We need a tabletop wrist trainer: a powered machine that swings a seated patient's hand slowly to and fro while the forearm is held still. Our dealers sell to physio practices and hire to people recovering at home, about 600 a year. It has to exercise the wrist both ways, flexion/extension and side to side, one at a time. The therapist changes over between exercises by hand, without tools. I want 90 degrees each side of straight, up to 15 degrees a second, 4.2 N m at the wrist and never more than 5 in normal running. Wrist to palm should adjust by 35 mm. It comes with a hand controller with a red stop button, and a loose soft rest for the elbow.

The hand weighs 0.6 kg and the forearm puts 27 N on its support. People will lean on the grip, so take 50 N down there: nothing may bend, and it shouldn't tip. It stands free on over-bed tables, so the body can't be wider than 110 mm. With the arm straight ahead keep it under 450 mm long at any reach setting, and under 210 mm high. Machine and controller together stay under 3 kg. With the power off, the free hand must be able to push the arm back, with 60 N at most at its outer end. No single electrical fault may carry the hand more than 5 degrees past the angles that were set. It runs from the 24 V, 24 W medical plug-in supply our dealers stock, and gets wiped with disinfectant between patients.

We're a small metalworking shop. Any mould we have made must open in one straight pull, without slides, and two fitters build everything with hand tools. Dealers must be able to change a damaged cord without taking the arm off.

# The design

### What the wrist asks of the machine
The swing axis must pass through the wrist. I stand it vertical, so the weight of the hand never loads the motor and 4.2 N m is available at every angle. The hard loads are 50 N down on the grip, 5 N m of drive torque, and a patient whose hand clenches against a motor that can't yield.

### One driven axis, or two
A second motor for side-to-side motion would add weight and put wires across the moving joint. The exercises never run together, so I drive one axis and turn the grip a quarter turn about the forearm's line by hand.

The hand could ride on a curved track round the wrist. Such a track needs a carriage and a curved rack, and it grows with the hand inside it. Instead the drive lies under the wrist in a flat housing, 160 x 96 x 47 mm. An L-shaped arm reaches out and up past the fingertips, and a C-shaped yoke comes back from it to the grip.

### Torque, speed and the way out
A bought 24 V worm gearmotor gives 1.56 N m at 7.5 rpm. A 20-tooth pinion drives a 60-tooth wheel, module 0.8, at 32 mm centres: 1.56 x 3 x 0.9 = 4.2 N m at 15 degrees/s. The motor's current is limited to 0.35 A against 0.3 rated, so the peak is 4.2 x 0.35 / 0.3 = 4.9 N m.

A larger gearbox straight on the axis would save the gears, but its own shaft would carry the tilting load. Here the output shaft has two 6901 bearings 22 mm apart. With the grip furthest out, 50 N puts 50 x 85 / 22 = 193 N on each. A clenched hand loads the upper one more: the 7.5 N m at which the drive slips at the latest, taken at the grip, high above it, comes with the tooth force to about 1,050 N, still inside a static rating of over 1.4 kN.

The worm locks, so no brake is needed, but a trapped hand needs a way out. The wheel therefore sits on a tolerance ring that slips at 6.5 ± 1 N m, above the drive's peak. At the outer end of the arm, 156 mm out, that is 7.5 / 0.156 = 48 N at worst. Arm, stop pin and angle magnet all belong to the shaft, so stops and angle stay true after a slip. End switches open at 92 degrees, and the pin meets two screw heads at 93.5.

### Reach and roll on one rod
A hardened 10 mm rod joins yoke and arm. It slides 39 mm in a steel boss, which puts the grip 46 to 85 mm from the axis. A star knob's cone point presses into one of three V-grooves: thumb up, palm down or palm up.

A rolled grip close to the wrist would meet the front strap at full swing. So a key on the rod allows rolling only once the rod is 28 mm out, and then keeps it from going back in. The cost is that the rolled grip adjusts only from 74 to 85 mm. To win back 35, it would have to roll from 4 mm out (39 - 35), 50 mm from the axis. At 90 degrees its heel, 21 mm nearer, would then dig into a forearm 70 mm wide, which the front strap is shaped for. So the roll must bring in stops that end the swing sooner and leave 25 mm to strap and forearm, the gap a finger needs (ISO 13854); their place has to be laid out.

### Strength from grip to hub
The arm is 20 x 5 mm S355, laser-cut and bent. With the rod in, 50 N acts 103 mm inside its upright: 5,150 N mm over 83 mm³ gives 62 MPa. At the eye for the boss only two cheeks of 2.9 mm remain. If they carried all of it unaided, they would see 5,150 / 24 = 213 MPa, still under 355. The rod at the boss's mouth takes 50 x 93.5 = 4,675 N mm. Counting only the 6.2 mm core inside groove and keyseat, that is 200 MPa. The drive asks more: the ring's 7.5 N m is 163 N sideways on the grip at 46 mm. That twists the upright with about 120 MPa of shear and bends the rod's core with 651 MPa, still well under the 1,000 MPa and more at which 420 stainless of 48 HRC yields.

The yoke is 16 x 5 mm S355. Beside the pocket for the rod's end 7.9 mm of its width remain; alone, they would see 50 x 52 = 2,600 N mm over 33 mm³, or 79 MPa. The grip is silicone, moulded round a 10 mm aluminium core and through two slots in it, so it can't turn or creep.

### Standing free on a narrow sole
Nine feet stand at the sole's edge, three round each front corner, and reach 42 mm to each side. With the grip furthest out and square to the side, 50 N tips with 50 x 43 = 2,150 N mm. The machine's 2 kg resists with 20 x 42 = 840 at the very most. Ballast would have to add over 3 kg, which breaks the mass limit; a wider base breaks the width limit. I report the shortfall below, and it can't stay: legs must fold out from under the housing until no load on grip or cradle falls outside their feet. The body stays at 96 mm, but to reach under a grip 85 mm out to either side the feet must stand at least 170 apart. May they, or does the limit of 110 hold for the legs in use too?

### Frame, forearm and skin
A metal frame carries the load, and the lower shell only passes it down to the feet. A 3 mm steel chassis and an 8 mm steel lower carrier are joined by four pillars and two dowels. The lower carrier holds the motor and the lower bearing; a turned aluminium carrier on the chassis holds the upper one. A length of 35 mm square tube rises through the lid to a bent 3 mm cradle plate with a foam liner and two 38 mm straps. The rear half of the cradle slopes 15 degrees down to the elbow, which rests on firm foam in a zipped cloth case.

The housing and controller shells are PC-ABS mouldings with 2.5 mm walls and 1.5 degrees of draft. The cord's notch is open to the seam, so it needs no slide. The controller's two socket holes are drilled after moulding for the same reason. Flat steel pieces are laser-cut, which needs no tooling at 600 a year; round ones are turned from bar. Foam gaskets, a lapped seam and a V-ring under the hub are meant to keep cleaner out.

### Wires and faults
No wire crosses a moving joint. A six-core coiled cord brings power, data and the stop loop from the controller. On the drive board one relay opens both motor leads, and two microcontrollers must each keep it pulled in. The second reads angle and current for itself and lets go 2 degrees past a set angle. At 15 degrees/s, a release within 0.05 s adds under 1 degree.

The roll of the grip isn't sensed. So every stop, or standstill of over 3 s, sets the angles back to 15 degrees each way, and the therapist widens them again.

### Assembly and service
The fitters build the spindle and motor on the lower carrier, lower the chassis over them, plug in the leads and close the shells. Arm, cradle and handle follow from outside. For a new cord, eight screws from below free the lower shell; the cord comes away with both plugs on, and the arm stays put.

### Check against the brief
The legs, the rolled grip's own stops and a second source for the set angles are still missing from the model below, and all three hold up its release.
- Swing of 90 degrees each way, both exercises: met in flexion/extension, as the switches open at 92; missed side to side, where the arm gets there too but without the 25 mm that a finger needs. I estimate 7 mm between rolled grip and strap at the hard stop, to be measured; until the rolled grip has its own stops, it can trap a finger. May these end the sideways swing at about 45 degrees? A wrist bends some 35 that way.
- 15 degrees/s: met by calculation, 7.5 / 3 x 6 = 15.
- 4.2 N m: to be tested, as the sum has nothing to spare; if gears, bearings and seal lose over a tenth, the motor needs a higher rating.
- 5 N m at most: to be tested; the peak of 4.9 assumes that the gears lose a tenth, and if they lose less the current limit must come down.
- Changeover without tools: met, by one knob.
- 35 mm of adjustment: met thumb up, with 39; missed when rolled, with 11.
- Hand 0.6 kg and forearm 27 N: strength met; the grip's 50 N covers the hand, and at the cradle plate's rear screw hole 27 x 99 N mm over 35 mm³ gives 76 MPa of 355. Standing is missed at the cradle's rear edge and elsewhere to be tested: I estimate that 9 N on the grip tips the empty machine in its worst pose, against the hand's 5.9, and about 41 N on the rear strap's pad tips it backward. At the cradle's rear edge, twice as far behind the feet, some 20 N would do it, so the legs must reach back under that edge too: the elbow's own rest is loose and can't be counted on.
- 50 N on the grip: strength met thumb up, by calculation. On the end of a rolled grip it twists the rod with about 50 x 50 = 2,500 N mm, which only the knob's cone holds; cone and groove have yet to be worked out for that. Tipping missed: by estimate it stands with the rod right in, but with the cradle empty it tips once the rod is about 5 mm out, and with a forearm in it when the rod is right out and the arm past about 60 degrees.
- Size: met as drawn, at 96 mm wide, about 400 long with the rod out, and 188 high. Only 1 mm is free under the sole, so the legs will raise it, by under 22 if the height is to hold.
- Under 3 kg: met by estimate, at 2.35, which leaves under 0.65 for the legs.
- Push-back under 60 N: met, at 48; each spindle's slip is tried on the bench.
- Fault within 5 degrees: missed in one point, otherwise to be tested with the firmware; 2 degrees plus 0.05 s at 15 degrees/s makes 2.75, before any run-on. But both channels take the set angles from the hand controller's one chip, where a fault could shift them for both; they need a second source to check them against.
- 24 V, 24 W supply: met; the motor draws at most 24 x 0.35 = 8.4 W, and the two boards 24 x 0.1 = 2.4.
- Wiping with disinfectant: missed on the straps and the elbow rest's case, whose cloth soaks it up and must give way to a coated one; to be tested on seals, shells, paint and foam.
- Controller with stop button, and elbow rest: met.
- Straight-pull moulds: met.
- Hand tools: missed in one point, as the bush, the bearings, the tolerance ring, the dowels and the clinched standoffs need a small press. May the fitters use a hand-lever press? If the buyer says no, these pieces must be bought in ready pressed, which costs more.
- Cord changed with the arm on: met.

design.py (build123d, millimetres) builds the pieces and their assembly, and ends with product, the parts list, where each made piece names the folder of its shop programs. Its other words: bodies: what moves as one, the first standing still; joins: how the copies of a body hold; joints: a tree, each at 0 in the pose drawn; after: joints that move first; holds_by: the pair that keeps a setting, or hand, or load; stops: copies that meet at the end of a range; couples: gears, screws, belts and cables; cables: drawn only; order: each copy with the way it comes from, and how far; show: about six seconds of the product at work; comes_out: pulls right out; beside: lies by the product; bends: pressed aside as the other moves; in_place: wound, tied or threaded where it sits; carries: the load of its use; yearly: how many are made in a year; spec: the ratings, loads, sizes and flows of such a product; turn: leaves its place by turning; drives: what moves each axis; tools: tool points with their payload. Part 1 of 3:

FILE: design.py
"""Tabletop wrist trainer: a worm gearmotor in a flat housing swings the hand, while the forearm lies strapped in a cradle."""
import functools
import math

from build123d import *


# The swing axis A1 stands at the origin; the forearm lies along -x.
SWING, SWING_LIMIT, TRIP_ANGLE, STOP_ANGLE = -35, 90, 92, 93.5

# Holes
CLEAR = {2: 2.2, 3: 3.4, 4: 4.5, 5: 5.5}
PITCH = {2: 0.4, 3: 0.5, 4: 0.7, 5: 0.8}
SUNK = {3: 6.72, 4: 8.96, 5: 11.2}  # ISO 10642 heads
LEAD_IN, SLIP, GLUE_GAP, PIN_PRESS = 0.3, 0.04, 0.1, 0.02

# All moulded shells
WALL, DRAFT, BOSS_DRAFT, RIB, ROOT_R = 2.5, 1.5, 0.5, 1.4, 0.8
REVEAL, LIP_H, LIP_INSET, LIP_PLAY = 0.8, 2, 1.2, 0.1
FOOT_D, FOOT_H, FOOT_SINK = 10, 1.5, 0.5
BASE_Z = FOOT_H - FOOT_SINK

# Housing
HOUSE_R, HOUSE_REAR, HOUSE_CORNER, HOUSE_EDGE, SOLE_EDGE = 38, -122, 26, 6, 4
HOUSE_HALF = 48  # wide enough to carry the hand with the rod out and the arm square to the side
SEAM_Z, LID_Z = 25, 47
SHELL_SCREWS = [(x, s * y) for x, y in ((24, 27), (-108.5, 34.5)) for s in (1, -1)]
SHELL_BOSS_D, SHELL_HEAD_D, SHELL_HEAD_DEPTH, INSERT_D, INSERT_L = 7, 6.2, 3.6, 4, 5.7
FRONT_WELLS, REAR_WELLS = [(6, s * 26) for s in (1, -1)], [(-109, s * 17) for s in (1, -1)]
WELL_D, WELL_BOSS_D = 8.2, 11.4
FOOT_INSET, FRONT_FOOT_ANGLES = 10, (15, 56, 90)  # the feet stand at the sole's edge, three round each front corner, over which the grip travels
CORD_Z, LID_PLAY = 13, 0.5
NOTCH_W, NOTCH_DRAFT, NOTCH_LAP = 8, 3, 1.5  # the cord's notch is open to the seam
GASKET_W, GASKET_T, GASKET_SINK = 3.5, 2, 0.8  # foam, squeezed to 1.3 between chassis and lid

# Gear stage: 20 and 60 teeth behind a 600:1 worm gearmotor
MODULE, PINION_TEETH, GEAR_TEETH, BACKLASH, FACE = 0.8, 20, 60, 0.05, 7
CENTRES = MODULE * (PINION_TEETH + GEAR_TEETH) / 2
TEETH_Z, PINION_Z, GEAR_Z = 33, 28.5, 29
PINION_HUB_D, GRUB_Z = 13, 2.5
JOURNAL_D, JOURNAL_BUSH_D, JOURNAL_FLANGE_D, JOURNAL_FLANGE_T = 10, 12, 14, 0.7  # the pinion's upper end runs in the chassis
JOURNAL_OVERSIZE = 0.05  # the loose bush is reamed so much over; pressing closes it by 0.04, which leaves the journal 0.05 of play
GEAR_HUB_D, GEAR_RECESS_D, GEAR_FLOAT = 28, 29, 0.1
SLIP_SEAT_D, SLIP_BORE_D, SLIP_RING_W, SLIP_RING_GRIP = 20, 22, 8, 0.04  # the wheel drives the shaft through a tolerance ring
STOP_PIN_D, STOP_PIN_L, STOP_PIN_REACH, STOP_PIN_Z, STOP_R, STOP_HEAD_D = 4, 24, 24.5, 26.2, 17.5, 8.5  # a cross pin in the shaft meets two screw heads
MOTOR_Z, MOTOR_SHAFT_D, MOTOR_SHAFT_FLAT, MOTOR_SHAFT_L = 28, 6, 2.5, 13  # D-shaft 6 x 5.5
GEARBOX_L, GEARBOX_W, GEARBOX_H, GEARBOX_NOSE = 46, 32, 22, 15
CAN_D, CAN_L, ENCODER_D, ENCODER_L = 24.4, 31, 22, 12
MOTOR_SCREWS = [(x, y) for x in (9, -24) for y in (9, -9)]
BRACKET_T, BRACKET_WING_X, BRACKET_WING_W, BRACKET_SCREW_Y, BRACKET_HOLE_D, BRACKET_SLOT = 2, -11, 12, 24, 18.5, 1.5
BRACKET_HALF, BRACKET_SPACER_D, BRACKET_SPACER_L, BRACKET_SPACER_PLAY = 30, 7, 6, 0.2

# Output shaft in two 6901 bearings (12 k5 and 24 H7, drawn nominal), with a DIN 6799 clip
SHAFT_D, BEARING_D, BEARING_W, LOWER_BEARING_Z, BEARING_SPAN = 12, 24, 6, 16.5, 22
UPPER_BEARING_Z = LOWER_BEARING_Z + BEARING_SPAN
SHAFT_Z, SHAFT_TOP, COLLAR_D, DRUM_D, DRUM_Z, FLATS_Z = 12.8, 56.5, 15.5, 25, 23.4, 51
FLATS = (-4, 5)  # two flats at unequal distances from the axis: the hub goes on one way only
SLEEVE_D, SLEEVE_H = 15, 7  # the hub is clamped through it onto the upper inner ring
SLEEVE_Z = UPPER_BEARING_Z + BEARING_W
CLIP_GROOVE_D, CLIP_T, CLIP_GROOVE_W, CLIP_Z, WAVE_GAP, RING_CLEAR_D = 9, 1.1, 1.15, LOWER_BEARING_Z - 0.15, 0.8, 21
MAGNET_D, MAGNET_H, SHAFT_TAP, SPACER_PLAY, SPACER_FLANGE_T = 6, 2.5, 9, 0.1, 1

# Frame: lower carrier, chassis and upper carrier
CARRIER_Z, CARRIER_T, PILLAR_L, PILLAR_STUD, PILLAR_TAP, CHASSIS_T = 15, 8, 18, 7, 11, 3
DECK_Z = CARRIER_Z + CARRIER_T
CHASSIS_Z = DECK_Z + PILLAR_L
CARRIER_HALF, CARRIER_FRONT, CARRIER_REAR, CARRIER_NOSE_R, CARRIER_CORNER, CARRIER_FILLET = 37, 11, -59.5, 24.5, 3, 4
MOTOR_BAY_X, MOTOR_BAY_HALF = -15.5, 18
PILLARS = [(x, s * 29) for x in (-27, -54) for s in (1, -1)]
DOWELS, DOWEL_D, DOWEL_L = [(-33.5, s * 23.5) for s in (1, -1)], 5, 28
SWITCH_Y, SWITCH_PITCH, SWITCH_L, SWITCH_T, SWITCH_TERMINAL_PITCH, SWITCH_TRIP = 28, 6.5, 12.8, 5.8, 5.08, 6.8  # Omron D2F-L, which trips at 6.8 +/- 1.5 from its holes
SWITCH_FREE = 8.5  # its free lever stands at 10 at most, which goes with a trip at 8.3
SWITCH_TRAVEL, SWITCH_SLOT_W, NUT_SLOT_L, NUT_SLOT_W, NUT_SLOT_DEPTH = 3.5, 2.3, 9.2, 4.1, 4  # each switch is set along slots, which keep its nuts from turning
SENSOR_SCREWS, SENSOR_SPACER = [(9, s * 12) for s in (1, -1)], 5
CHASSIS_HALF, CHASSIS_NECK_X, CHASSIS_REAR, CHASSIS_TAIL_HALF, CHASSIS_CORNER, REAR_PILLAR_L, KEY_HOLE_D = 37.5, -102.5, -115, 23.5, 2.5, 25, 6
CHASSIS_TOP = CHASSIS_Z + CHASSIS_T
FLANGE_D, FLANGE_PILOT_D, FLANGE_PCD, FLANGE_SEAL_HOLE = 44, 28, 36, 16

# Boards
BOARD_T, BOARD_CORNER, STANDOFF_D, STANDOFF_L = 1.6, 2, 4.2, 8
DRIVE_BOARD_X, DRIVE_BOARD_L, DRIVE_BOARD_W = -81, 42, 70
DRIVE_BOARD_HOLES = [(x, y) for x in (17, -17) for y in (31, -31)]
SENSOR_BOARD_L, SENSOR_BOARD_W, SENSOR_SOCKET, BOARD_HOLE_D = 27, 34, (0, -13.5), 3.2
DRIVE_SOCKETS = {"cord": (-17, 0), "motor": (-5, -30.5), "sensor": (-4, 30.5), "far switch": (8, -30.5), "near switch": (8, 30.5)}
CTL_SOCKETS, SOCKET_H, SOCKET_PITCH = {"supply": (34, 20), "cord": (34, -18), "stop": (-36, 8)}, 6, 2  # JST PH

# Hub
HUB_Z, ARM_Z, HUB_D, HUB_BOSS_D, HUB_SEAL_D = 48, 52, 56, 25, 22
ARM_PCD, ARM_SCREW_ANGLES = 34, (15, 120, 240)  # one screw is offset, so the arm fits only in line with the stop pin
COVER_D, COVER_H, COVER_EDGE, CAP_D, CAP_H, CAP_SINK = 40, 4.5, 1, 26, 1.5, 0.5

# Swing arm, rod boss, rod and yoke; radii are measured from A1
FLAT_T, FLAT_BEND_R = 5, 6
ARM_W, ARM_KINK, ARM_RISE, ARM_R, ARM_ROOT_R, ARM_ROOT_L, ROD_Z = 20, 75, 10, 149, 5, 40, 127
ARM_TOP = ARM_Z + FLAT_T
BOSS_D, BOSS_L, BOSS_EDGE, NUT_L, NUT_EDGE, NUT_FLUTES, FLUTE_D, FLUTE_DEPTH = 22, 9, 1, 5.5, 0.5, 16, 2.5, 1.4  # the flutes take a pin spanner, DIN 1810 B 20-22
SPIGOT_D, SPIGOT_PITCH, SPIGOT_CHAMFER, SPIGOT_FLAT, SPIGOT_PROUD, EYE_PLAY = 16, 1, 0.7, 7, 1.5, 0.2
ROD_D, ROD_PLAY, ROD_CAP_D, ROD_CAP_H = 10, 0.08, 13, 3
TENON_FLATS, TENON_L, TENON_CORNER, TENON_PLAY, ROD_TAP = 8, 3.2, 1.3, 0.1, 10
VEE_ROOT, VEE_OVERRUN, CONE_TIP_D = 3.1, 0.5, 0.6  # grooves of 90 degrees for the knob's cone point
KEY_W, KEY_L, KEY_FLOOR, KEYWAY_W, KEYWAY_TO = 3, 28, 3.1, 3.2, 6.3  # a DIN 6885 key on the rod's far side; the yoke rolls once it is drawn out by the key's length
YOKE_R, YOKE_W, YOKE_HALF, YOKE_BACK_HALF, YOKE_SLANT, GRIP_R = 98, 16, 56, 19, 60, 46
BOSS_R, ROD_R = ARM_R + FLAT_T / 2, YOKE_R + FLAT_T / 2
ROD_L, REACH = BOSS_R + BOSS_L - ROD_R, ARM_R - FLAT_T / 2 - NUT_L - SPIGOT_PROUD - ROD_R
KNOB_D, KNOB_STUD_L = 22, 12
CORE_D, CORE_TAP = 10, 10
CORE_FLATS, CORE_FLAT_L, SEAT_DEPTH, SEAT_RUNOUT_D = 8, 1.5, 1, 16  # the core's ends slide into seats in the yoke's tips
CORE_SLOT_L, CORE_SLOT_W, CORE_SLOT_PITCH = 26, 4, 44  # the sleeve is moulded through two slots
SEAT_Z = YOKE_HALF - FLAT_T / 2 + SEAT_DEPTH
CORE_L = 2 * SEAT_Z - SLIP
HEEL_Z, HEEL_H, HEEL_BACK, HEEL_FRONT, HEEL_HALF = -50, 4.5, -21, 9, 12
GRIP_ROWS = [(-47, -18, 8.3, 10.5), (-35.5, -13, 8.5, 9.7), (-24, -12.5, 9.5, 10.2), (-12.5, -13.5, 10.5, 10.8), (-1, -14, 11, 11),
             (10.5, -14, 11, 11), (22, -13, 10.3, 10.5), (33.5, -12, 9.3, 9.8), (45, -11.5, 8.5, 9.3)]  # height, back, front, half width

# Post and cradle; places along the cradle are measured from its knee
POST_X, POST_L, POST_SIDE, POST_WALL, POST_CORNER, POST_SCREW_PITCH = -72.5, 40, 35, 4, 6, 28  # a length of square tube, lying along the forearm
POST_TOP = CHASSIS_TOP + POST_SIDE
POST_SCREWS = [(POST_X + s * POST_SCREW_PITCH / 2, 0) for s in (1, -1)]
POST_DOWELS, POST_DOWEL_D, POST_DOWEL_L = [(POST_X + s * 7, s * 7.5) for s in (1, -1)], 4, 8
KNEE_X, KNEE_ANGLE, PLATE_T, PLATE_BEND_R, PLATE_FRONT, PLATE_REAR, PLATE_CORNER = -108, 15, 3, 10, 70, 80, 5
SPINE_HALF, WING_ANGLE, WING_W, WING_L, WINGS = 14.5, 50, 36, 18.5, (34, -44)  # a pair of wings for each strap
RIVET_D, RIVET_HOLE, RIVET_HEAD_D, RIVET_HEAD_H, RIVET_PITCH, RIVET_EDGE = 4, 4.2, 10, 1.3, 19, 6.5
LINER_MID = 5
LINER_ROWS = [(-92, 9, 1.5), (-90.5, 16, 3.4), (-87, 23, 4.3), (-80, 28, 4.5), (-72, 34, 4.5), (-63, 39, 4.5), (-53, 39, 4.5), (-43, 39, 4.5),
              (-33, 39, 4.5), (-23, 38, 4.5), (-13, 30, 4.5), (-4, 22, 4.5), (5, 18, 4.5), (12, 27, 4.5), (19, 37.5, 4.5), (28, 39, 4.5),
              (38, 39, 4.5), (48, 39, 4.5), (55, 34, 4.5), (62, 25, 4.5), (70, 21, 4.5), (77, 16, 4.2), (80.5, 11, 3.2), (82, 6, 1.5)]  # place, half girth, half thickness
WEB_W, WEB_T, WIRE_D, LOOP_W, LOOP_H, LOOP_BEND_R, LOOP_GAP = 38, 1.5, 2.5, 44, 15, 3, 0.4  # the wire is hard-drawn
STITCH_INSET, STITCH_W, STITCH_DEPTH = 4, 0.6, 0.3
FOLD_R, LAYER = 1.5 * WEB_T, WEB_T + 0.05  # a fold's middle radius; the pitch of layers
LOOP_Y, TAB_FOLD_RISE, TAB_TAIL = 40.5, 7, 7
STRAP_RISE, STRAP_SHOULDER_R, STRAP_SHOULDER_Y, STRAP_SEAM_ANGLE, STRAP_FLAP_ANGLE, STRAP_TAIL = 3, 26, 9.5, 60, 40, 8
REAR_SKEW = 4  # by which the rear loops hang back from their tabs, and the strap from its loops

# Hand controller
CTL_AT, CTL_TURN = (25, 240), -28
CTL_L, CTL_W, CTL_CORNER, CTL_EDGE, CTL_SEAM_Z, CTL_TOP = 150, 96, 16, 5, 22, 32
CTL_SCREWS, CTL_FEET = ([(sx * x, sy * y) for sx in (1, -1) for sy in (1, -1)] for x, y in ((62, 36), (48, 34)))
CTL_WELL_D, CTL_WELL_BOSS_D, CTL_BOSS_D, CTL_PILOT_D, CTL_PILOT_DEPTH = 6.2, 9.4, 6, 2.2, 8
CTL_BOARD_X, CTL_BOARD_L, CTL_BOARD_W, CTL_BOARD_HOLE_D = 9, 92, 85, 2.4
CTL_BOARD_HOLES, CTL_BOARD_BOSS_D, CTL_BOARD_PILOT_D = [(x, y) for x in (42.5, -42.5) for y in (39, -39)], 4.6, 1.7
SCREEN_AT, LENS_L, LENS_W, LENS_T, LENS_SINK, LENS_CORNER, LENS_LEDGE = (11, 11), 82, 56, 1.5, 1, 3, 5
DISPLAY_L, DISPLAY_W, DISPLAY_H = 75, 50, 6.5
KEYS, KEY_PITCH, KEY_Y, KEYCAP_L, KEYCAP_W, KEY_PROUD, KEY_PLAY = 5, 13, -33, 9.5, 10.5, 3, 0.3
KEY_LINE_W, KEY_LINE_DEPTH = 1.2, 0.5  # grooves run from between the keys down the front wall
MAT_L, MAT_W, MAT_H, MAT_SKIN, MAT_CELL, PLUNGER_D, PLUNGER_Z = 68, 16, 7.5, 0.8, 11.8, 3, 1.7
STOP_AT, STOP_HOLE_D, STOP_TRAVEL = (-55, 8), 16.2, 2.5
SOCKET_Z, CORD_SOCKET_Y, JACK_Y, CORD_SOCKET_D, JACK_D, PANEL_PLAY = 13, -18, 20, 12, 8, 0.2
CORD_SOCKET_FLAT, SLACK_RUN = 5.3, 36  # a flat against turning; how far the sockets' leads loop out under the board

# Coiled cord and supply lead
CORD_D, COIL_R, LEAD_D, FERRITE_D, FERRITE_L, CORE_WIRE_D = 4.5, 8.6, 3.5, 15, 32, 1.2
PLUG_L, SOCKET_IN, RELIEF_L, RELIEF_IN = 32, 13, 13, 5
COIL_Z = COIL_R + CORD_D / 2 + 0.1
COIL_WAY = [(-146, 0, CORD_Z + COIL_R), (-156, 20, 19), (-167, 46, 14), (-164, 76, COIL_Z), (-141, 104, COIL_Z), (-100, 114, COIL_Z),
            (-40, 96, COIL_Z), (15, 72, COIL_Z), (55, 68, COIL_Z), (83, 92, COIL_Z), (101, 132, COIL_Z)]
COIL_PITCHES = ((135, 6), (300, 15), (1000, 8.5))  # up to that length, this pitch
FERRITE_AT, FERRITE_TURN = (137, 101), -78
ADAPTER_AT, ADAPTER_SIZE = (232, -110), (46, 76, 32)

CASE_AT, CASE_TURN = (-280, 31), -6
CASE_W, CASE_L, CASE_CORNER, CLOTH_T, CASE_EDGE, CASE_BASE_H, ZIP_H, CASE_LID_H, CASE_END_SLOPE = 88, 186, 22, 1, 7, 9, 4, 35, 26
WELT_Y, WELT_W, WELT_H, ZIP_PULLS, PULL_DROOP = 72, 3.5, 0.8, (-46, -24), 50
HEM_H, HEM_PROUD, HEM_SLOPE = 6, 0.7, 15  # the lid's hem, which holds the zip's tape

UP = (Align.CENTER, Align.CENTER, Align.MIN)
DOWN = (Align.CENTER, Align.CENTER, Align.MAX)
FLIP = Rot(180, 0, 0)


def sin(angle):
    return math.sin(math.radians(angle))


def cos(angle):
    return math.cos(math.radians(angle))


def tan(angle):
    return math.tan(math.radians(angle))


def ring_of(diameter, count, start=0):
    return [(diameter / 2 * cos(start + k * 360 / count), diameter / 2 * sin(start + k * 360 / count)) for k in range(count)]


FLANGE_SCREWS = ring_of(FLANGE_PCD, 4, 45)
ARM_SCREWS = [(ARM_PCD / 2 * cos(angle), ARM_PCD / 2 * sin(angle)) for angle in ARM_SCREW_ANGLES]
FRONT_FEET = [((HOUSE_R - FOOT_INSET) * cos(angle), HOUSE_HALF - HOUSE_R + (HOUSE_R - FOOT_INSET) * sin(angle)) for angle in FRONT_FOOT_ANGLES]
HOUSE_FEET = [(HOUSE_REAR + FOOT_INSET, 0), *((x, s * y) for x, y in [*FRONT_FEET, (HOUSE_REAR + HOUSE_CORNER, HOUSE_HALF - FOOT_INSET)] for s in (1, -1))]


# ---------------------------------------------------------------- Sketches and features that many pieces share

def half_section(*points):
    """The section of a turned piece, from (radius, height) corners."""
    with BuildSketch(Plane.XZ) as sketch:
        Polygon(*points, align=None)
    return sketch.sketch


def sleeve_section(bore, outside, height, edge=LEAD_IN):
    a, b = bore / 2, outside / 2
    return half_section((a + edge, 0), (b - edge, 0), (b, edge), (b, height - edge), (b - edge, height), (a + edge, height), (a, height - edge), (a, edge))


def tapped_hole(size, depth, drilled=None):
    """A blind thread down from z = 0, with its core hole three pitches deeper."""
    core, drilled = (size - PITCH[size]) / 2, drilled or depth + 3 * PITCH[size]
    with BuildPart() as hole:
        revolve(half_section((0, 0), (size / 2, 0), (size / 2, -depth), (core, -depth), (core, -drilled), (0, -drilled - core / tan(70))))
    return hole.part


def taper(d, height, slope=BOSS_DRAFT):
    """A drafted boss or core pin, d across at its tip on z = 0; its root lies height above or below."""
    root = d / 2 + abs(height) * tan(slope)
    with BuildPart() as pin:
        revolve(half_section((0, 0), (d / 2, 0), (root, height), (0, height)))
    return pin.part


def moulded_boss(d, height):
    """A drafted boss, d across at its tip on z = 0, that blends into a wall at that height above or below."""
    root, beyond = d / 2 + abs(height) * tan(BOSS_DRAFT), height + math.copysign(1, height)
    with BuildPart() as boss:
        with BuildSketch(Plane.XZ) as section:
            Polygon((0, 0), (d / 2, 0), (root, height), (root + 2 * ROOT_R, height), (root + 2 * ROOT_R, beyond), (0, beyond), align=None)
            fillet([v for v in section.vertices() if math.dist((v.X, v.Y), (root, height)) < 0.01], ROOT_R)
        revolve()
    return boss.part


def rib(length, height):
    """A drafted rib along +x, with its crest on z = 0."""
    with BuildPart() as web:
        with BuildSketch(Plane.YZ):
            root = RIB / 2 + abs(height) * tan(BOSS_DRAFT)
            Polygon((-RIB / 2, 0), (RIB / 2, 0), (root, height), (-root, height), align=None)
        extrude(amount=length)
    return web.part


def headings(wheels):
    """A strip drawn taut round wheels (u, v, radius: + turns left, 0 is an end): the heading of each straight, in radians."""
    return [math.atan2(b[1] - a[1], b[0] - a[0]) + math.asin((a[2] - b[2]) / math.dist(a[:2], b[:2])) for a, b in zip(wheels, wheels[1:])]


def on_wheel(wheel, heading, aside=0):
    return wheel[0] + (wheel[2] + aside) * math.sin(heading), wheel[1] - (wheel[2] + aside) * math.cos(heading)


def turn_at(wheel, before, after):
    way = math.copysign(1, wheel[2])
    return way * (way * (after - before) % math.tau)


def corners(points, radius):
    """The wheels of a strip whose middle runs through these corners."""
    wheels = [(*points[0], 0)]
    for a, b, c in zip(points, points[1:], points[2:]):
        into, out = (Vector(*b) - Vector(*a)).normalized(), (Vector(*c) - Vector(*b)).normalized()
        centre = Vector(*b) + (out - into).normalized() * (radius / cos(into.get_angle(out) / 2))
        wheels.append((centre.X, centre.Y, math.copysign(radius, into.cross(out).Z)))
    return [*wheels, (*points[-1], 0)]


def strip(wheels, thickness, plane, shift=0):
    """The edge view of a bent strip, shifted so far to the right of its way."""
    ways, sides = headings(wheels), (shift + thickness / 2, shift - thickness / 2)
    with BuildSketch(plane) as sketch:
        with BuildLine():
            for aside in sides:
                for a, b, way in zip(wheels, wheels[1:], ways):
                    Line(on_wheel(a, way, aside), on_wheel(b, way, aside))
                for wheel, before, after in zip(wheels[1:], ways, ways[1:]):
                    ThreePointArc(*(on_wheel(wheel, before + turn_at(wheel, before, after) * k / 2, aside) for k in range(3)))
            for end, way in ((wheels[0], ways[0]), (wheels[-1], ways[-1])):
                Line(*(on_wheel(end, way, aside) for aside in sides))
        make_face()
    return sketch.sketch


def teeth(count):
    """An involute wheel of 20 degrees, with a tooth on +x."""
    pitch = MODULE * count / 2
    base, tip, root = pitch * cos(20), pitch + MODULE, pitch - 1.25 * MODULE
    involute = lambda r: math.degrees(math.sqrt(max(r * r / base ** 2 - 1, 0)) - math.acos(min(base / r, 1)))
    half = lambda r: math.degrees((math.pi * MODULE / 2 - BACKLASH) / (2 * pitch)) + involute(pitch) - involute(r)
    start = max(base, root)
    with BuildSketch() as sketch:
        with BuildLine():
            for k in range(count):
                at = lambda r, side, n=k: (r * cos(n * 360 / count + side * half(r)), r * sin(n * 360 / count + side * half(r)))
                for side in (-1, 1):
                    ThreePointArc(at(start, side), at((start + tip) / 2, side), at(tip, side))
                    if start > root:
                        Line(at(root, side), at(start, side))
                RadiusArc(at(tip, -1), at(tip, 1), -tip)
                RadiusArc(at(root, 1), at(root, -1, k + 1), -root)
        make_face()
    return sketch.sketch


def flatted(d, low, high, plane=Plane.XY, turn=0):
    """A round of diameter d, cut to low and high along its x."""
    with BuildSketch(plane) as sketch:
        Circle(d / 2)
        with Locations(Rot(0, 0, turn) * Pos((low + high) / 2, 0)):
            Rectangle(high - low, 2 * d, mode=Mode.INTERSECT)
    return sketch.sketch


# ---------------------------------------------------------------- Housing

def house_plan(inset):
    with BuildSketch() as sketch:
        with Locations(((HOUSE_REAR + HOUSE_R) / 2, 0)):
            Rectangle(HOUSE_R - HOUSE_REAR - 2 * inset, 2 * (HOUSE_HALF - inset))
        fillet(sketch.vertices().group_by(Axis.X)[-1], HOUSE_R - inset)
        fillet(sketch.vertices().group_by(Axis.X)[0], HOUSE_CORNER - inset)
    return sketch.sketch


def controller_plan(inset):
    with BuildSketch() as sketch:
        RectangleRounded(CTL_L - 2 * inset, CTL_W - 2 * inset, CTL_CORNER - inset)
    return sketch.sketch


def tub(plan, inset, depth, edge):
    """A drafted, round-edged block from the seam on z = 0 to depth above or below it, less a wall of inset."""
    way = math.copysign(1, depth)
    with BuildPart() as block:
        extrude(plan(inset), amount=abs(depth) - inset, dir=(0, 0, way), taper=DRAFT)
        fillet(block.edges().group_by(Axis.Z)[-1 if way > 0 else 0], edge - inset)
    return block.part


def lip(plan):
    with BuildPart() as rim:
        extrude(plan(LIP_INSET), amount=LIP_H, dir=(0, 0, 1))
        extrude(plan(WALL), amount=LIP_H, dir=(0, 0, 1), mode=Mode.SUBTRACT)
    return rim.part


def rebate(plan):
    """What an upper shell leaves free for the lip and the shadow line of the seam."""
    with BuildPart() as step:
        extrude(plan(LIP_INSET - LIP_PLAY), amount=LIP_H + LIP_PLAY, dir=(0, 0, 1))
        extrude(plan(-1), amount=REVEAL, dir=(0, 0, 1))
    return step.part


def to_wall(x, y):
    """The way from a boss to the housing's nearest wall."""
    middle, radius = (0, HOUSE_R) if x > 0 else (HOUSE_REAR + HOUSE_CORNER, HOUSE_CORNER)
    return math.degrees(math.atan2(y - math.copysign(HOUSE_HALF - radius, y), x - middle))


HOUSE_FLOOR, HOUSE_ROOF = BASE_Z - SEAM_Z, LID_Z - SEAM_Z
WELLS = [(x, y, CARRIER_Z - SEAM_Z) for x, y in FRONT_WELLS] + [(x, y, CHASSIS_Z - REAR_PILLAR_L - SEAM_Z) for x, y in REAR_WELLS]
CORD_ENTRY = Location((HOUSE_REAR + (SEAM_Z - CORD_Z) * tan(DRAFT), 0, CORD_Z - SEAM_Z), (0, -90 - DRAFT, 0))  # z points out of the wall, x up along it


def notch(lap, height):
    """The cord's notch, widened by lap, to that height above the cord."""
    r = NOTCH_W / 2 + lap
    x, y = -r * sin(NOTCH_DRAFT), r * cos(NOTCH_DRAFT)
    mouth = y + (height - x) * tan(NOTCH_DRAFT)
    with BuildSketch() as sketch:
        with BuildLine():
            Polyline((x, y), (height, mouth), (height, -mouth), (x, -y))
            ThreePointArc((x, -y), (-r, 0), (x, y))
        make_face()
    return sketch.sketch


def cord_notch():
    with BuildPart() as cut:
        extrude(CORD_ENTRY * notch(0, SEAM_Z - CORD_Z + 2 * LIP_H), amount=-WALL - 1, dir=(-cos(DRAFT), 0, -sin(DRAFT)))
    return cut.part


@functools.cache
def lower_shell_room():
    with BuildPart() as room:
        add(tub(house_plan, WALL, HOUSE_FLOOR, SOLE_EDGE))
        for x, y in SHELL_SCREWS:
            with Locations(Location((x, y, 0), to_wall(x, y))):
                add(taper(SHELL_BOSS_D - 0.4, HOUSE_FLOOR), mode=Mode.SUBTRACT)
                with Locations((0, 0, -3)):
                    add(rib(12, HOUSE_FLOOR + 3), mode=Mode.SUBTRACT)
                with Locations((0, 0, HOUSE_FLOOR + SHELL_HEAD_DEPTH + 2)):
                    add(taper(SHELL_HEAD_D + 3, -4), mode=Mode.SUBTRACT)
        for x, y, z in WELLS:
            with Locations((x, y, z)):
                add(moulded_boss(WELL_BOSS_D, HOUSE_FLOOR + WALL - z), mode=Mode.SUBTRACT)
        add(cord_notch())
    return room.part


@functools.cache
def lower_shell_openings():
    with BuildPart() as holes:
        with Locations([(x, y, HOUSE_FLOOR + SHELL_HEAD_DEPTH) for x, y in SHELL_SCREWS]):
            add(taper(SHELL_HEAD_D, -SHELL_HEAD_DEPTH))
        with Locations(SHELL_SCREWS):
            add(taper(CLEAR[3], HOUSE_FLOOR, BOSS_DRAFT))
        for x, y, z in WELLS:
            with Locations((x, y, z - WALL)):
                add(taper(WELL_D, HOUSE_FLOOR - z + WALL))
                Cylinder(CLEAR[4] / 2, WALL, align=UP)
        with Locations([(x, y, HOUSE_FLOOR) for x, y in HOUSE_FEET]):
            Cylinder(FOOT_D / 2 + 0.25, FOOT_SINK, align=UP)
    return holes.part


@functools.cache
def make_lower_shell():
    with BuildPart() as shell:
        add(tub(house_plan, 0, HOUSE_FLOOR, SOLE_EDGE))
        add(lip(house_plan))
        add(lower_shell_room(), mode=Mode.SUBTRACT)
        add(lower_shell_openings(), mode=Mode.SUBTRACT)
    return shell.part


def round_flange(gap):
    with BuildSketch() as sketch:
        Circle(FLANGE_D / 2 + gap)
    return sketch.sketch


def round_post(gap):
    with BuildSketch() as sketch:
        RectangleRounded(POST_L + 2 * gap, POST_SIDE + 2 * gap, LID_PLAY + gap)
    return sketch.sketch


def lid_windows(gap):
    return Pos(0, 0, HOUSE_ROOF - WALL) * (round_flange(gap) + Pos(POST_X, 0) * round_post(gap))


def gasket(outline):
    with BuildPart() as ring:
        extrude(outline(GASKET_W) - outline(0), amount=GASKET_T, dir=(0, 0, 1))
    return ring.part


def make_flange_gasket():
    return gasket(round_flange)


def make_post_gasket():
    return gasket(round_post)


@functools.cache
def upper_shell_room():
    with BuildPart() as room:
        add(tub(house_plan, WALL, HOUSE_ROOF, HOUSE_EDGE))
        add(rebate(house_plan))
        extrude(lid_windows(GASKET_W + LID_PLAY), amount=GASKET_SINK, dir=(0, 0, 1))
        for x, y in SHELL_SCREWS:
            with Locations(Location((x, y, 0), to_wall(x, y))):
                add(moulded_boss(SHELL_BOSS_D, HOUSE_ROOF - WALL), mode=Mode.SUBTRACT)
                with Locations((0, 0, 4)):
                    add(rib(12, HOUSE_ROOF - 4), mode=Mode.SUBTRACT)
        with Locations(SHELL_SCREWS):
            Cylinder(INSERT_D / 2, INSERT_L + 1, align=UP)
            with Locations((0, 0, HOUSE_ROOF - WALL)):
                add(taper(CLEAR[3], WALL + INSERT_L - HOUSE_ROOF))
    return room.part


@functools.cache
def upper_shell_openings():
    with BuildPart() as holes:
        extrude(Pos(0, 0, GASKET_SINK) * lid_windows(LID_PLAY), amount=WALL - GASKET_SINK, dir=(0, 0, 1))
    return holes.part


@functools.cache
def make_upper_shell():
    with BuildPart() as shell:
        add(tub(house_plan, 0, HOUSE_ROOF, HOUSE_EDGE))
        add(upper_shell_room(), mode=Mode.SUBTRACT)
        add(upper_shell_openings(), mode=Mode.SUBTRACT)
    return shell.part


# ---------------------------------------------------------------- Frame and drive

def carrier_plan():
    with BuildSketch() as plan:
        with Locations(((CARRIER_REAR + CARRIER_FRONT) / 2, 0)):
            Rectangle(CARRIER_FRONT - CARRIER_REAR, 2 * CARRIER_HALF)
        fillet(plan.vertices(), CARRIER_CORNER)
        Circle(CARRIER_NOSE_R)
        fillet([v for v in plan.vertices() if abs(math.hypot(v.X, v.Y) - CARRIER_NOSE_R) < 0.01 and abs(v.Y) > 1], CARRIER_FILLET)
        with Locations((CARRIER_REAR, 0)):
            RectangleRounded(2 * (MOTOR_BAY_X - CARRIER_REAR), 2 * MOTOR_BAY_HALF, CARRIER_FILLET, mode=Mode.SUBTRACT)
        Circle(RING_CLEAR_D / 2, mode=Mode.SUBTRACT)
    return plan.sketch


STOP_HEAD_ANGLE = STOP_ANGLE + math.degrees(math.asin((STOP_HEAD_D + STOP_PIN_D) / 2 / STOP_R))
STOP_SCREWS = [(STOP_R * cos(STOP_HEAD_ANGLE), s * STOP_R * sin(STOP_HEAD_ANGLE)) for s in (1, -1)]
SWITCH_X = (SWITCH_Y - SWITCH_L / 2) / tan(TRIP_ANGLE) - STOP_PIN_D / 2 / sin(TRIP_ANGLE) - SWITCH_TRIP  # the pin's flank meets the lever's tip
SWITCH_SCREWS = [(SWITCH_X, s * SWITCH_Y + k * SWITCH_PITCH / 2) for s in (1, -1) for k in (1, -1)]
BRACKET_SCREWS = [(BRACKET_WING_X - CENTRES, s * BRACKET_SCREW_Y) for s in (1, -1)]
SPACER_SINK = DECK_Z + BRACKET_SPACER_L - MOTOR_Z


def make_lower_carrier():
    """A plate that holds the lower bearing, the motor, the end switches and the hard stops."""
    with BuildPart() as carrier:
        extrude(carrier_plan(), amount=CARRIER_T, dir=(0, 0, 1))
        seat = LOWER_BEARING_Z - CARRIER_Z
        revolve(half_section((0, seat), (BEARING_D / 2, seat), (BEARING_D / 2, CARRIER_T - LEAD_IN), (BEARING_D / 2 + LEAD_IN, CARRIER_T), (0, CARRIER_T)), mode=Mode.SUBTRACT)
        for places, d in ((STOP_SCREWS, 5), (FRONT_WELLS + BRACKET_SCREWS + PILLARS, 4), (SENSOR_SCREWS, 3), (DOWELS, DOWEL_D - PIN_PRESS)):
            with Locations(places):
                Hole(d / 2)
        with Locations([(x, y, CARRIER_T) for x, y in BRACKET_SCREWS]):
            Hole((BRACKET_SPACER_D + BRACKET_SPACER_PLAY) / 2, SPACER_SINK)
        for length, width, depth in ((SWITCH_TRAVEL + SWITCH_SLOT_W, SWITCH_SLOT_W, CARRIER_T), (NUT_SLOT_L, NUT_SLOT_W, NUT_SLOT_DEPTH)):
            with BuildSketch():
                with Locations(SWITCH_SCREWS):
                    SlotOverall(length, width)
            extrude(amount=depth, mode=Mode.SUBTRACT)
    return carrier.part


BOARD_STANDOFFS = [(DRIVE_BOARD_X + x, y) for x, y in DRIVE_BOARD_HOLES]


def chassis_plan():
    with BuildSketch() as plan:
        with Locations((CHASSIS_NECK_X / 2, 0)):
            Rectangle(-CHASSIS_NECK_X, 2 * CHASSIS_HALF)
        with Locations((CHASSIS_REAR / 2, 0)):
            Rectangle(-CHASSIS_REAR, 2 * CHASSIS_TAIL_HALF)
        Circle(FLANGE_D / 2 + GASKET_W + LID_PLAY)
        fillet([v for v in plan.vertices() if abs(v.Y) > 1], CHASSIS_CORNER)
    return plan.sketch


def make_chassis():
    """Joins post, drive and shells; a key reaches the motor bracket's screws through it, so they are tightened with the pinion home in its bush."""
    with BuildPart() as chassis:
        extrude(chassis_plan(), amount=CHASSIS_T, dir=(0, 0, 1))
        with Locations((0, 0, CHASSIS_T)):
            CounterSinkHole(FLANGE_PILOT_D / 2, FLANGE_PILOT_D / 2 + LEAD_IN, counter_sink_angle=90)
        for places, d in ((FLANGE_SCREWS, 3), (DOWELS, DOWEL_D + SLIP), ([(-CENTRES, 0)], JOURNAL_BUSH_D), (POST_SCREWS, CLEAR[5]), (POST_DOWELS, POST_DOWEL_D + SLIP),
                          (BOARD_STANDOFFS, STANDOFF_D), (BRACKET_SCREWS, KEY_HOLE_D)):
            with Locations(places):
                Hole(d / 2)
        with Locations([(x, y, CHASSIS_T) for x, y in PILLARS + REAR_WELLS]):
            CounterSinkHole(CLEAR[4] / 2, SUNK[4] / 2, counter_sink_angle=90)
    return chassis.part


def make_pinion_bush():
    """Takes two thirds of the tooth force off the gearmotor's shaft; drawn as it is before pressing, and greased for life."""
    bore, seat, rim = (JOURNAL_D + JOURNAL_OVERSIZE) / 2, JOURNAL_BUSH_D / 2 + PIN_PRESS, JOURNAL_FLANGE_D / 2
    with BuildPart() as bush:
        revolve(half_section((bore, LEAD_IN - JOURNAL_FLANGE_T), (bore + LEAD_IN, -JOURNAL_FLANGE_T), (rim, -JOURNAL_FLANGE_T), (rim, 0), (seat, 0),
                             (seat, CHASSIS_T - LEAD_IN), (seat - LEAD_IN, CHASSIS_T), (bore, CHASSIS_T)))
    return bush.part


def make_upper_carrier():
    """Holds the upper bearing and the wave washer that preloads the pair; the V-ring's lip runs on its top."""
    shoulder, top, seat = CHASSIS_TOP - UPPER_BEARING_Z, LID_Z - UPPER_BEARING_Z, BEARING_W + WAVE_GAP
    bore, pilot, rim = BEARING_D / 2, (FLANGE_PILOT_D - SLIP) / 2, FLANGE_D / 2
    with BuildPart() as carrier:
        revolve(half_section((bore, LEAD_IN), (bore + LEAD_IN, 0), (pilot - LEAD_IN, 0), (pilot, LEAD_IN), (pilot, shoulder), (rim, shoulder),
                             (rim, top - LEAD_IN), (rim - LEAD_IN, top), (FLANGE_SEAL_HOLE / 2, top), (FLANGE_SEAL_HOLE / 2, seat), (bore, seat)))
        with Locations([(x, y, top) for x, y in FLANGE_SCREWS]):
            CounterSinkHole(CLEAR[3] / 2, SUNK[3] / 2, counter_sink_angle=90)
    return carrier.part


def bracket_plan():
    with BuildSketch() as plan:
        with Locations((GEARBOX_NOSE - GEARBOX_L / 2, 0)):
            Rectangle(GEARBOX_L - 2, GEARBOX_W)
        with Locations((BRACKET_WING_X, 0)):
            Rectangle(BRACKET_WING_W, 2 * BRACKET_HALF)
        fillet(plan.vertices(), BRACKET_T)
        Circle(BRACKET_HOLE_D / 2, mode=Mode.SUBTRACT)
        with Locations(MOTOR_SCREWS):
            Circle(CLEAR[3] / 2, mode=Mode.SUBTRACT)
        with Locations([(x + CENTRES, y) for x, y in BRACKET_SCREWS]):
            SlotCenterToCenter(BRACKET_SLOT, CLEAR[4], mode=Mode.SUBTRACT)
    return plan.sketch


def make_motor_bracket():
    """Its slots let the motor line up with the pinion's bush."""
    with BuildPart() as bracket:
        extrude(bracket_plan(), amount=BRACKET_T, dir=(0, 0, 1))
    return bracket.part


def make_pinion():
    hub, top = TEETH_Z - PINION_Z, CHASSIS_TOP - PINION_Z
    with BuildPart() as pinion:
        Cylinder((JOURNAL_D - SLIP) / 2, top, align=UP)
        chamfer(pinion.edges().sort_by(Axis.Z)[-1], LEAD_IN)
        extrude(Pos(0, 0, hub) * teeth(PINION_TEETH), amount=FACE, dir=(0, 0, 1))
        Cylinder(PINION_HUB_D / 2, hub, align=UP)
        extrude(flatted(MOTOR_SHAFT_D, -MOTOR_SHAFT_D, MOTOR_SHAFT_FLAT), amount=top, mode=Mode.SUBTRACT)
        Cone(MOTOR_SHAFT_D / 2 + LEAD_IN, 0, MOTOR_SHAFT_D / 2 + LEAD_IN, align=UP, mode=Mode.SUBTRACT)
        with Locations(Location((0, 0, GRUB_Z), (0, 90, 0))):
            Cylinder(3 / 2, PINION_HUB_D / 2, align=UP, mode=Mode.SUBTRACT)
    return pinion.part


def make_output_gear():
    """Pressed over the tolerance ring; it slips between the shaft's drum and the gear spacer."""
    hub, floor, bore = TEETH_Z - GEAR_Z, SLIP_RING_W - GEAR_FLOAT, SLIP_BORE_D / 2
    with BuildPart() as gear:
        extrude(Pos(0, 0, hub) * teeth(GEAR_TEETH), amount=FACE, dir=(0, 0, 1))
        Cylinder(GEAR_HUB_D / 2, hub, align=UP)
        revolve(half_section((0, 0), (bore + 2 * LEAD_IN, 0), (bore, 2 * LEAD_IN), (bore, floor), (GEAR_RECESS_D / 2, floor),
                             (GEAR_RECESS_D / 2, hub + FACE), (0, hub + FACE)), mode=Mode.SUBTRACT)
    return gear.part


GEAR_SPACER_Z = GEAR_Z + SLIP_RING_W
GEAR_SPACER_H = UPPER_BEARING_Z - GEAR_SPACER_Z
STOP_PIN_DEPTH = DRUM_D / 2 - STOP_PIN_REACH + STOP_PIN_L + 1


def make_output_shaft():
    """Arm, stop pin and magnet all turn with it, so stops and angle stay true when the wheel has slipped."""
    r, end, seat = SHAFT_D / 2, (SHAFT_D - SLIP) / 2, SLIP_SEAT_D / 2
    groove, collar, drum, gear, step, journal, flats, top = (z - SHAFT_Z for z in (CLIP_Z, LOWER_BEARING_Z + BEARING_W, DRUM_Z, GEAR_Z, GEAR_SPACER_Z, SLEEVE_Z, FLATS_Z, SHAFT_TOP))
    with BuildPart() as shaft:
        revolve(half_section((0, MAGNET_H), ((MAGNET_D + GLUE_GAP) / 2, MAGNET_H), ((MAGNET_D + GLUE_GAP) / 2, 0), (r - LEAD_IN, 0), (r, LEAD_IN),
                             (r, groove - CLIP_GROOVE_W), (CLIP_GROOVE_D / 2, groove - CLIP_GROOVE_W), (CLIP_GROOVE_D / 2, groove), (r, groove),
                             (r, collar), (COLLAR_D / 2, collar), (COLLAR_D / 2, drum), (DRUM_D / 2, drum), (DRUM_D / 2, gear), (seat, gear),
                             (seat, step - LEAD_IN), (seat - LEAD_IN, step), (r, step),
                             (r, journal + 1), (end, journal + 1.5), (end, top - LEAD_IN), (end - LEAD_IN, top), (0, top)))
        with Locations([(0, y + math.copysign((SHAFT_D - SLIP) / 2, y), flats) for y in FLATS]):
            Box(SHAFT_D, SHAFT_D, top, align=UP, mode=Mode.SUBTRACT)
        with Locations(Location((DRUM_D / 2, 0, STOP_PIN_Z - SHAFT_Z), (0, 90, 0))):
            Hole((STOP_PIN_D - PIN_PRESS) / 2, STOP_PIN_DEPTH)
        with Locations((0, 0, top)):
            add(tapped_hole(5, SHAFT_TAP), mode=Mode.SUBTRACT)
    return shaft.part


def make_gear_spacer():
    """Shuts wheel and tolerance ring in, and bears on the upper inner ring."""
    bore = (SHAFT_D + SPACER_PLAY) / 2
    with BuildPart() as spacer:
        revolve(half_section((bore, LEAD_IN), (bore + LEAD_IN, 0), (DRUM_D / 2, 0), (DRUM_D / 2, SPACER_FLANGE_T), (COLLAR_D / 2, SPACER_FLANGE_T),
                             (COLLAR_D / 2, GEAR_SPACER_H), (bore, GEAR_SPACER_H)))
    return spacer.part


def make_seal_sleeve():
    with BuildPart() as sleeve:
        revolve(sleeve_section(SHAFT_D + SPACER_PLAY, SLEEVE_D, SLEEVE_H))
    return sleeve.part


def board(length, width, holes, d):
    with BuildPart() as laminate:
        with BuildSketch():
            RectangleRounded(length, width, BOARD_CORNER)
            with Locations(holes):
                Circle(d / 2, mode=Mode.SUBTRACT)
        extrude(amount=BOARD_T)
    return laminate.part


def make_drive_board():
    return board(DRIVE_BOARD_L, DRIVE_BOARD_W, DRIVE_BOARD_HOLES, BOARD_HOLE_D)


def make_sensor_board():
    return board(SENSOR_BOARD_L, SENSOR_BOARD_W, SENSOR_SCREWS, BOARD_HOLE_D)


# ---------------------------------------------------------------- Hub and swing arm

def make_hub():
    disc, seal, top = (z - HUB_Z for z in (ARM_Z, SLEEVE_Z + SLEEVE_H, ARM_TOP))
    rim, boss = HUB_D / 2, (HUB_BOSS_D - SLIP) / 2
    with BuildPart() as hub:
        revolve(half_section((0, seal), (HUB_SEAL_D / 2, seal), (HUB_SEAL_D / 2, 0), (rim - COVER_EDGE, 0), (rim, COVER_EDGE), (rim, disc - LEAD_IN),
                             (rim - LEAD_IN, disc), (boss, disc), (boss, top - LEAD_IN), (boss - LEAD_IN, top), (0, top)))
        extrude(flatted(SHAFT_D, *FLATS, turn=90), amount=top, mode=Mode.SUBTRACT)
        with Locations([Pos(x, y) * FLIP for x, y in ARM_SCREWS]):
            CounterSinkHole(CLEAR[4] / 2, SUNK[4] / 2, counter_sink_angle=90)
    return hub.part


def make_hub_cover():
    """Clamps the hub on the shaft, and hides the arm's tapped holes."""
    with BuildPart() as cover:
        Cylinder(COVER_D / 2, COVER_H, align=UP)
        fillet(cover.edges().sort_by(Axis.Z)[-1], COVER_EDGE)
        with Locations((0, 0, COVER_H)):
            Hole(CAP_D / 2, CAP_SINK)
        with Locations((0, 0, COVER_H - CAP_SINK)):
            CounterSinkHole(CLEAR[5] / 2, SUNK[5] / 2 + GLUE_GAP, counter_sink_angle=90)
    return cover.part


def make_hub_cap():
    with BuildPart() as cap:
        Cylinder((CAP_D - GLUE_GAP) / 2, CAP_H, align=UP)
        fillet(cap.edges().sort_by(Axis.Z)[-1], CAP_H - CAP_SINK)
    return cap.part


EYE_Z = ROD_Z - ARM_Z
ARM_WAY = corners([(0, FLAT_T / 2), (ARM_KINK, FLAT_T / 2), (ARM_R, FLAT_T / 2 + (ARM_R - ARM_KINK) * tan(ARM_RISE)), (ARM_R, EYE_Z)], FLAT_BEND_R + FLAT_T / 2)


def arm_root():
    with BuildSketch() as root:
        Circle(HUB_D / 2)
        Rectangle(ARM_ROOT_L, ARM_W, align=(Align.MIN, Align.CENTER))
        fillet([v for v in root.vertices() if 0 < v.X < HUB_D / 2 and abs(v.Y) > 1], ARM_ROOT_R)
    return root.sketch


def make_swing_arm():
    eye = Plane.YZ.offset(ARM_R - FLAT_T / 2).shift_origin((ARM_R - FLAT_T / 2, 0, EYE_Z))
    with BuildPart() as arm:
        extrude(strip(ARM_WAY, FLAT_T, Plane.XZ), amount=ARM_W / 2, both=True)
        extrude(arm_root(), amount=FLAT_T, dir=(0, 0, 1))
        with BuildSketch(eye):
            Circle(BOSS_D / 2)
        extrude(amount=FLAT_T)
        extrude(flatted(SPIGOT_D + EYE_PLAY, -SPIGOT_D, SPIGOT_FLAT + EYE_PLAY / 2, eye, 90), amount=FLAT_T, mode=Mode.SUBTRACT)
        with Locations(FLIP):
            CounterSinkHole(HUB_BOSS_D / 2, HUB_BOSS_D / 2 + LEAD_IN, counter_sink_angle=90)
        with Locations(ARM_SCREWS):
            Hole(4 / 2)
    return arm.part


SPIGOT_L = FLAT_T + NUT_L + SPIGOT_PROUD


def make_rod_boss():
    """The hardened rod runs in one reamed, greased bore, with 0.08 of play; the spigot's end stops the yoke. Its z runs outward along the rod, and +y is up."""
    bore, spigot, rim = ROD_D / 2, SPIGOT_D / 2, BOSS_D / 2
    with BuildPart() as boss:
        revolve(half_section((bore, LEAD_IN - SPIGOT_L), (bore + LEAD_IN, -SPIGOT_L), (spigot - SPIGOT_CHAMFER, -SPIGOT_L), (spigot, SPIGOT_CHAMFER - SPIGOT_L),
                             (spigot, 0), (rim, 0), (rim, BOSS_L - BOSS_EDGE), (rim - BOSS_EDGE, BOSS_L), (bore + LEAD_IN, BOSS_L), (bore, BOSS_L - LEAD_IN)))
        with Locations((0, SPIGOT_FLAT, 0)):
            Box(SPIGOT_D, spigot, SPIGOT_L, align=(Align.CENTER, Align.MIN, Align.MAX), mode=Mode.SUBTRACT)
        with Locations((0, 0, -SPIGOT_L)):
            Box(KEYWAY_TO, KEYWAY_W, SPIGOT_L + BOSS_L, align=(Align.MIN, Align.CENTER, Align.MIN), mode=Mode.SUBTRACT)
        with Locations(Location((0, 0, BOSS_L / 2), (-90, 0, 0))):
            Cylinder(5 / 2, rim, align=UP, mode=Mode.SUBTRACT)
    return boss.part


FLUTES = ring_of(BOSS_D + FLUTE_D - 2 * FLUTE_DEPTH, NUT_FLUTES)


def make_ring_nut():
    with BuildPart() as nut:
        revolve(sleeve_section(SPIGOT_D, BOSS_D, NUT_L, NUT_EDGE))
        with Locations(FLUTES):
            Hole(FLUTE_D / 2)
    return nut.part


# ---------------------------------------------------------------- Rod, yoke and grip

VEE_START = ROD_L - BOSS_L / 2 - REACH - VEE_OVERRUN
VEES = [(turn, ROD_L - BOSS_L / 2 - barred + VEE_OVERRUN) for turn, barred in ((90, 0), (180, KEY_L), (0, KEY_L))]  # each groove's side and end

def vee_groove(end):
    """Along the rod's +x side, with conical ends."""
    depth = ROD_D / 2 + 0.5 - VEE_ROOT
    with BuildPart() as groove:
        with BuildSketch(Plane.XY.offset(VEE_START)):
            Polygon((VEE_ROOT, 0), (VEE_ROOT + depth, -depth), (VEE_ROOT + depth, depth), align=None)
        extrude(amount=end - VEE_START, dir=(0, 0, 1))
        for z, turn in ((VEE_START, -180), (end, 180)):
            with BuildSketch(Plane.XY.offset(z)):
                Polygon((VEE_ROOT, 0), (VEE_ROOT + depth, 0), (VEE_ROOT + depth, depth), align=None)
            revolve(axis=Axis((0, 0, z), (math.copysign(1, turn), 0, 0)), revolution_arc=abs(turn))
    return groove.part


def make_rod():
    """Three grooves centre the knob's cone: thumb up, palm down, palm up.
    The rod rolls only once its key has left the boss, and then can't go back in: so the rolled grip clears the front cuff by 11 or more at full swing, and by 7 at the hard stops."""
    r = (ROD_D - ROD_PLAY) / 2
    with BuildPart() as rod:
        revolve(half_section((0, -TENON_L), (r - LEAD_IN, -TENON_L), (r, LEAD_IN - TENON_L), (r, ROD_L - LEAD_IN), (r - LEAD_IN, ROD_L), (0, ROD_L)))
        with Locations((0, 0, LEAD_IN)), PolarLocations((TENON_FLATS + ROD_D) / 2, 4):
            Box(ROD_D, ROD_D, TENON_L + LEAD_IN, align=DOWN, mode=Mode.SUBTRACT)
        for turn, end in VEES:
            with Locations(Rot(0, 0, turn)):
                add(vee_groove(end), mode=Mode.SUBTRACT)
        with BuildSketch(Plane.YZ.offset(KEY_FLOOR)):
            with Locations((0, ROD_L)):
                SlotOverall(2 * KEY_L, KEY_W + SLIP, rotation=90)
        extrude(amount=r, mode=Mode.SUBTRACT)
        with Locations((0, 0, ROD_L)):
            add(tapped_hole(4, ROD_TAP), mode=Mode.SUBTRACT)
        with Locations(Pos(0, 0, -TENON_L) * FLIP):
            add(tapped_hole(5, ROD_TAP), mode=Mode.SUBTRACT)
    return rod.part


def make_rod_cap():
    with BuildPart() as cap:
        Cylinder(ROD_CAP_D / 2, ROD_CAP_H, align=UP)
        fillet(cap.edges().sort_by(Axis.Z)[-1], COVER_EDGE)
        with Locations((0, 0, ROD_CAP_H)):
            CounterSinkHole(CLEAR[4] / 2, SUNK[4] / 2, counter_sink_angle=90)
    return cap.part


YOKE_DEPTH, YOKE_SHOULDER = YOKE_R - GRIP_R, (YOKE_HALF - YOKE_BACK_HALF) / tan(YOKE_SLANT)
YOKE_WAY = corners([(-YOKE_DEPTH, -YOKE_HALF), (-YOKE_SHOULDER, -YOKE_HALF), (0, -YOKE_BACK_HALF), (0, YOKE_BACK_HALF), (-YOKE_SHOULDER, YOKE_HALF), (-YOKE_DEPTH, YOKE_HALF)],
                   FLAT_BEND_R + FLAT_T / 2)
YOKE_SCREWS = [Location((-YOKE_DEPTH, 0, YOKE_HALF + FLAT_T / 2)), Pos(-YOKE_DEPTH, 0, -YOKE_HALF - FLAT_T / 2) * FLIP, Location((-FLAT_T / 2, 0, 0), (0, -90, 0))]


def tenon_pocket():
    """The rod's whole end bears on its floor, and four flats keep it from turning."""
    with BuildSketch() as pocket:
        RectangleRounded(TENON_FLATS + TENON_PLAY, TENON_FLATS + TENON_PLAY, TENON_CORNER)
    return pocket.sketch


SEAT_END_X = CORE_D / 2 - YOKE_DEPTH


def make_yoke():
    """The grip's two seats are cut after bending, so their distance holds whatever the bends do."""
    with BuildPart() as yoke:
        extrude(strip(YOKE_WAY, FLAT_T, Plane.XZ), amount=YOKE_W / 2, both=True)
        with Locations([(-YOKE_DEPTH, 0, s * YOKE_HALF) for s in (1, -1)]):
            Cylinder(YOKE_W / 2, FLAT_T)
        extrude(Location((FLAT_T / 2, 0, 0), (0, 90, 0)) * tenon_pocket(), amount=TENON_L, dir=(-1, 0, 0), mode=Mode.SUBTRACT)
        with BuildSketch(Plane.XZ):
            with Locations([(SEAT_END_X - YOKE_W / 2, s * (SEAT_Z - SEAT_RUNOUT_D / 2)) for s in (1, -1)]):
                SlotCenterToCenter(YOKE_W, SEAT_RUNOUT_D)
        extrude(amount=(CORE_FLATS + TENON_PLAY) / 2, both=True, mode=Mode.SUBTRACT)
        with Locations(YOKE_SCREWS):
            Hole(CLEAR[5] / 2, FLAT_T)
    return yoke.part


CORE_ENDS = [Pos(0, 0, CORE_L / 2), Pos(0, 0, -CORE_L / 2) * FLIP]
CORE_SLOTS = [(0, s * CORE_SLOT_PITCH / 2) for s in (1, -1)]


def core_bar():
    with BuildPart() as bar:
        Cylinder(CORE_D / 2, CORE_L)
        chamfer(bar.edges().filter_by(GeomType.CIRCLE), LEAD_IN)
        with Locations(CORE_ENDS), GridLocations(0, CORE_FLATS + CORE_D, 1, 2):
            Box(CORE_D, CORE_D, CORE_FLAT_L, align=DOWN, mode=Mode.SUBTRACT)
    return bar.part


@functools.cache
def make_grip_core():
    with BuildPart() as core:
        add(core_bar())
        add(grip_webs(), mode=Mode.SUBTRACT)
        with Locations(CORE_ENDS):
            add(tapped_hole(5, CORE_TAP), mode=Mode.SUBTRACT)
    return core.part


@functools.cache
def grip_form():
    with BuildPart() as heel:
        with BuildSketch(Plane.XY.offset(HEEL_Z)):
            with Locations(((HEEL_BACK + HEEL_FRONT) / 2, 0)):
                SlotOverall(HEEL_FRONT - HEEL_BACK, 2 * HEEL_HALF)
        extrude(amount=HEEL_H)
        fillet(heel.edges().filter_by(Plane.XY), 1.5)
    with BuildPart() as grip:
        for z, back, front, half in GRIP_ROWS:
            with BuildSketch(Plane.XY.offset(z)):
                with Locations(((back + front) / 2, 0)):
                    Ellipse((front - back) / 2, half)
        loft()
        fillet(grip.edges().sort_by(Axis.Z)[-1], 2.5)
        add(heel.part)
    return grip.part


def grip_webs():
    """What fills the core's slots, and locks the sleeve against turning and creeping."""
    with BuildPart() as webs:
        with BuildSketch(Plane.YZ):
            with Locations(CORE_SLOTS):
                SlotOverall(CORE_SLOT_L, CORE_SLOT_W, rotation=90)
        extrude(amount=CORE_D / 2 + 1, both=True)
    return webs.part


def make_grip_sleeve():
    with BuildPart() as sleeve:
        add(grip_form())
        Hole(CORE_D / 2)
        add(grip_webs())
    return sleeve.part


# ---------------------------------------------------------------- Post, cradle and straps

def make_post():
    """Two dowels above and two below set the cradle on the swing axis and carry the drive's reaction."""
    with BuildPart() as post:
        with BuildSketch(Plane.YZ):
            with Locations((0, POST_SIDE / 2)):
                RectangleRounded(POST_SIDE, POST_SIDE, POST_CORNER)
                RectangleRounded(POST_SIDE - 2 * POST_WALL, POST_SIDE - 2 * POST_WALL, POST_CORNER - POST_WALL, mode=Mode.SUBTRACT)
        extrude(amount=POST_L / 2, both=True)
        for places, d in ((POST_SCREWS, 5), (POST_DOWELS, POST_DOWEL_D - PIN_PRESS)):
            with Locations([(x - POST_X, y) for x, y in places]):
                Hole(d / 2)
    return post.part


def on_spine(place):
    """A place on the cradle's underside; behind the knee it slopes down toward the elbow."""
    return Rot(0, -KNEE_ANGLE * (place < 0), 0) * Pos(place, 0, 0)


def trough(girth, lift):
    """Across the cradle: (y, z) at that girth from the middle, measured along the liner's middle, and lift above the plate's underside."""
    outer, middle = PLATE_BEND_R + PLATE_T, PLATE_BEND_R + PLATE_T - LINER_MID
    flat = min(abs(girth), SPINE_HALF)
    angle = min(math.degrees((abs(girth) - flat) / middle), WING_ANGLE)
    straight = abs(girth) - flat - math.radians(angle) * middle
    return math.copysign(flat + (outer - lift) * sin(angle) + straight * cos(angle), girth), outer - (outer - lift) * cos(angle) + straight * sin(angle)


def on_wing(straight, lift):
    return trough(SPINE_HALF + math.radians(WING_ANGLE) * (PLATE_BEND_R + PLATE_T - LINER_MID) + straight, lift)


KNEE_SHIFT = PLATE_T / 2 * tan(KNEE_ANGLE / 2)
SPINE_WAY = corners([(PLATE_FRONT, PLATE_T / 2), (-KNEE_SHIFT, PLATE_T / 2), tuple((on_spine(-PLATE_REAR) * Pos(0, 0, PLATE_T / 2)).position)[::2]], PLATE_BEND_R + PLATE_T / 2)
RIVET_LINE = on_wing(WING_L - RIVET_EDGE, 0)
WING_SEATS = [on_spine(place) * Rot(0, 0, turn) * Pos(0, *RIVET_LINE) for place in WINGS for turn in (0, 180)]
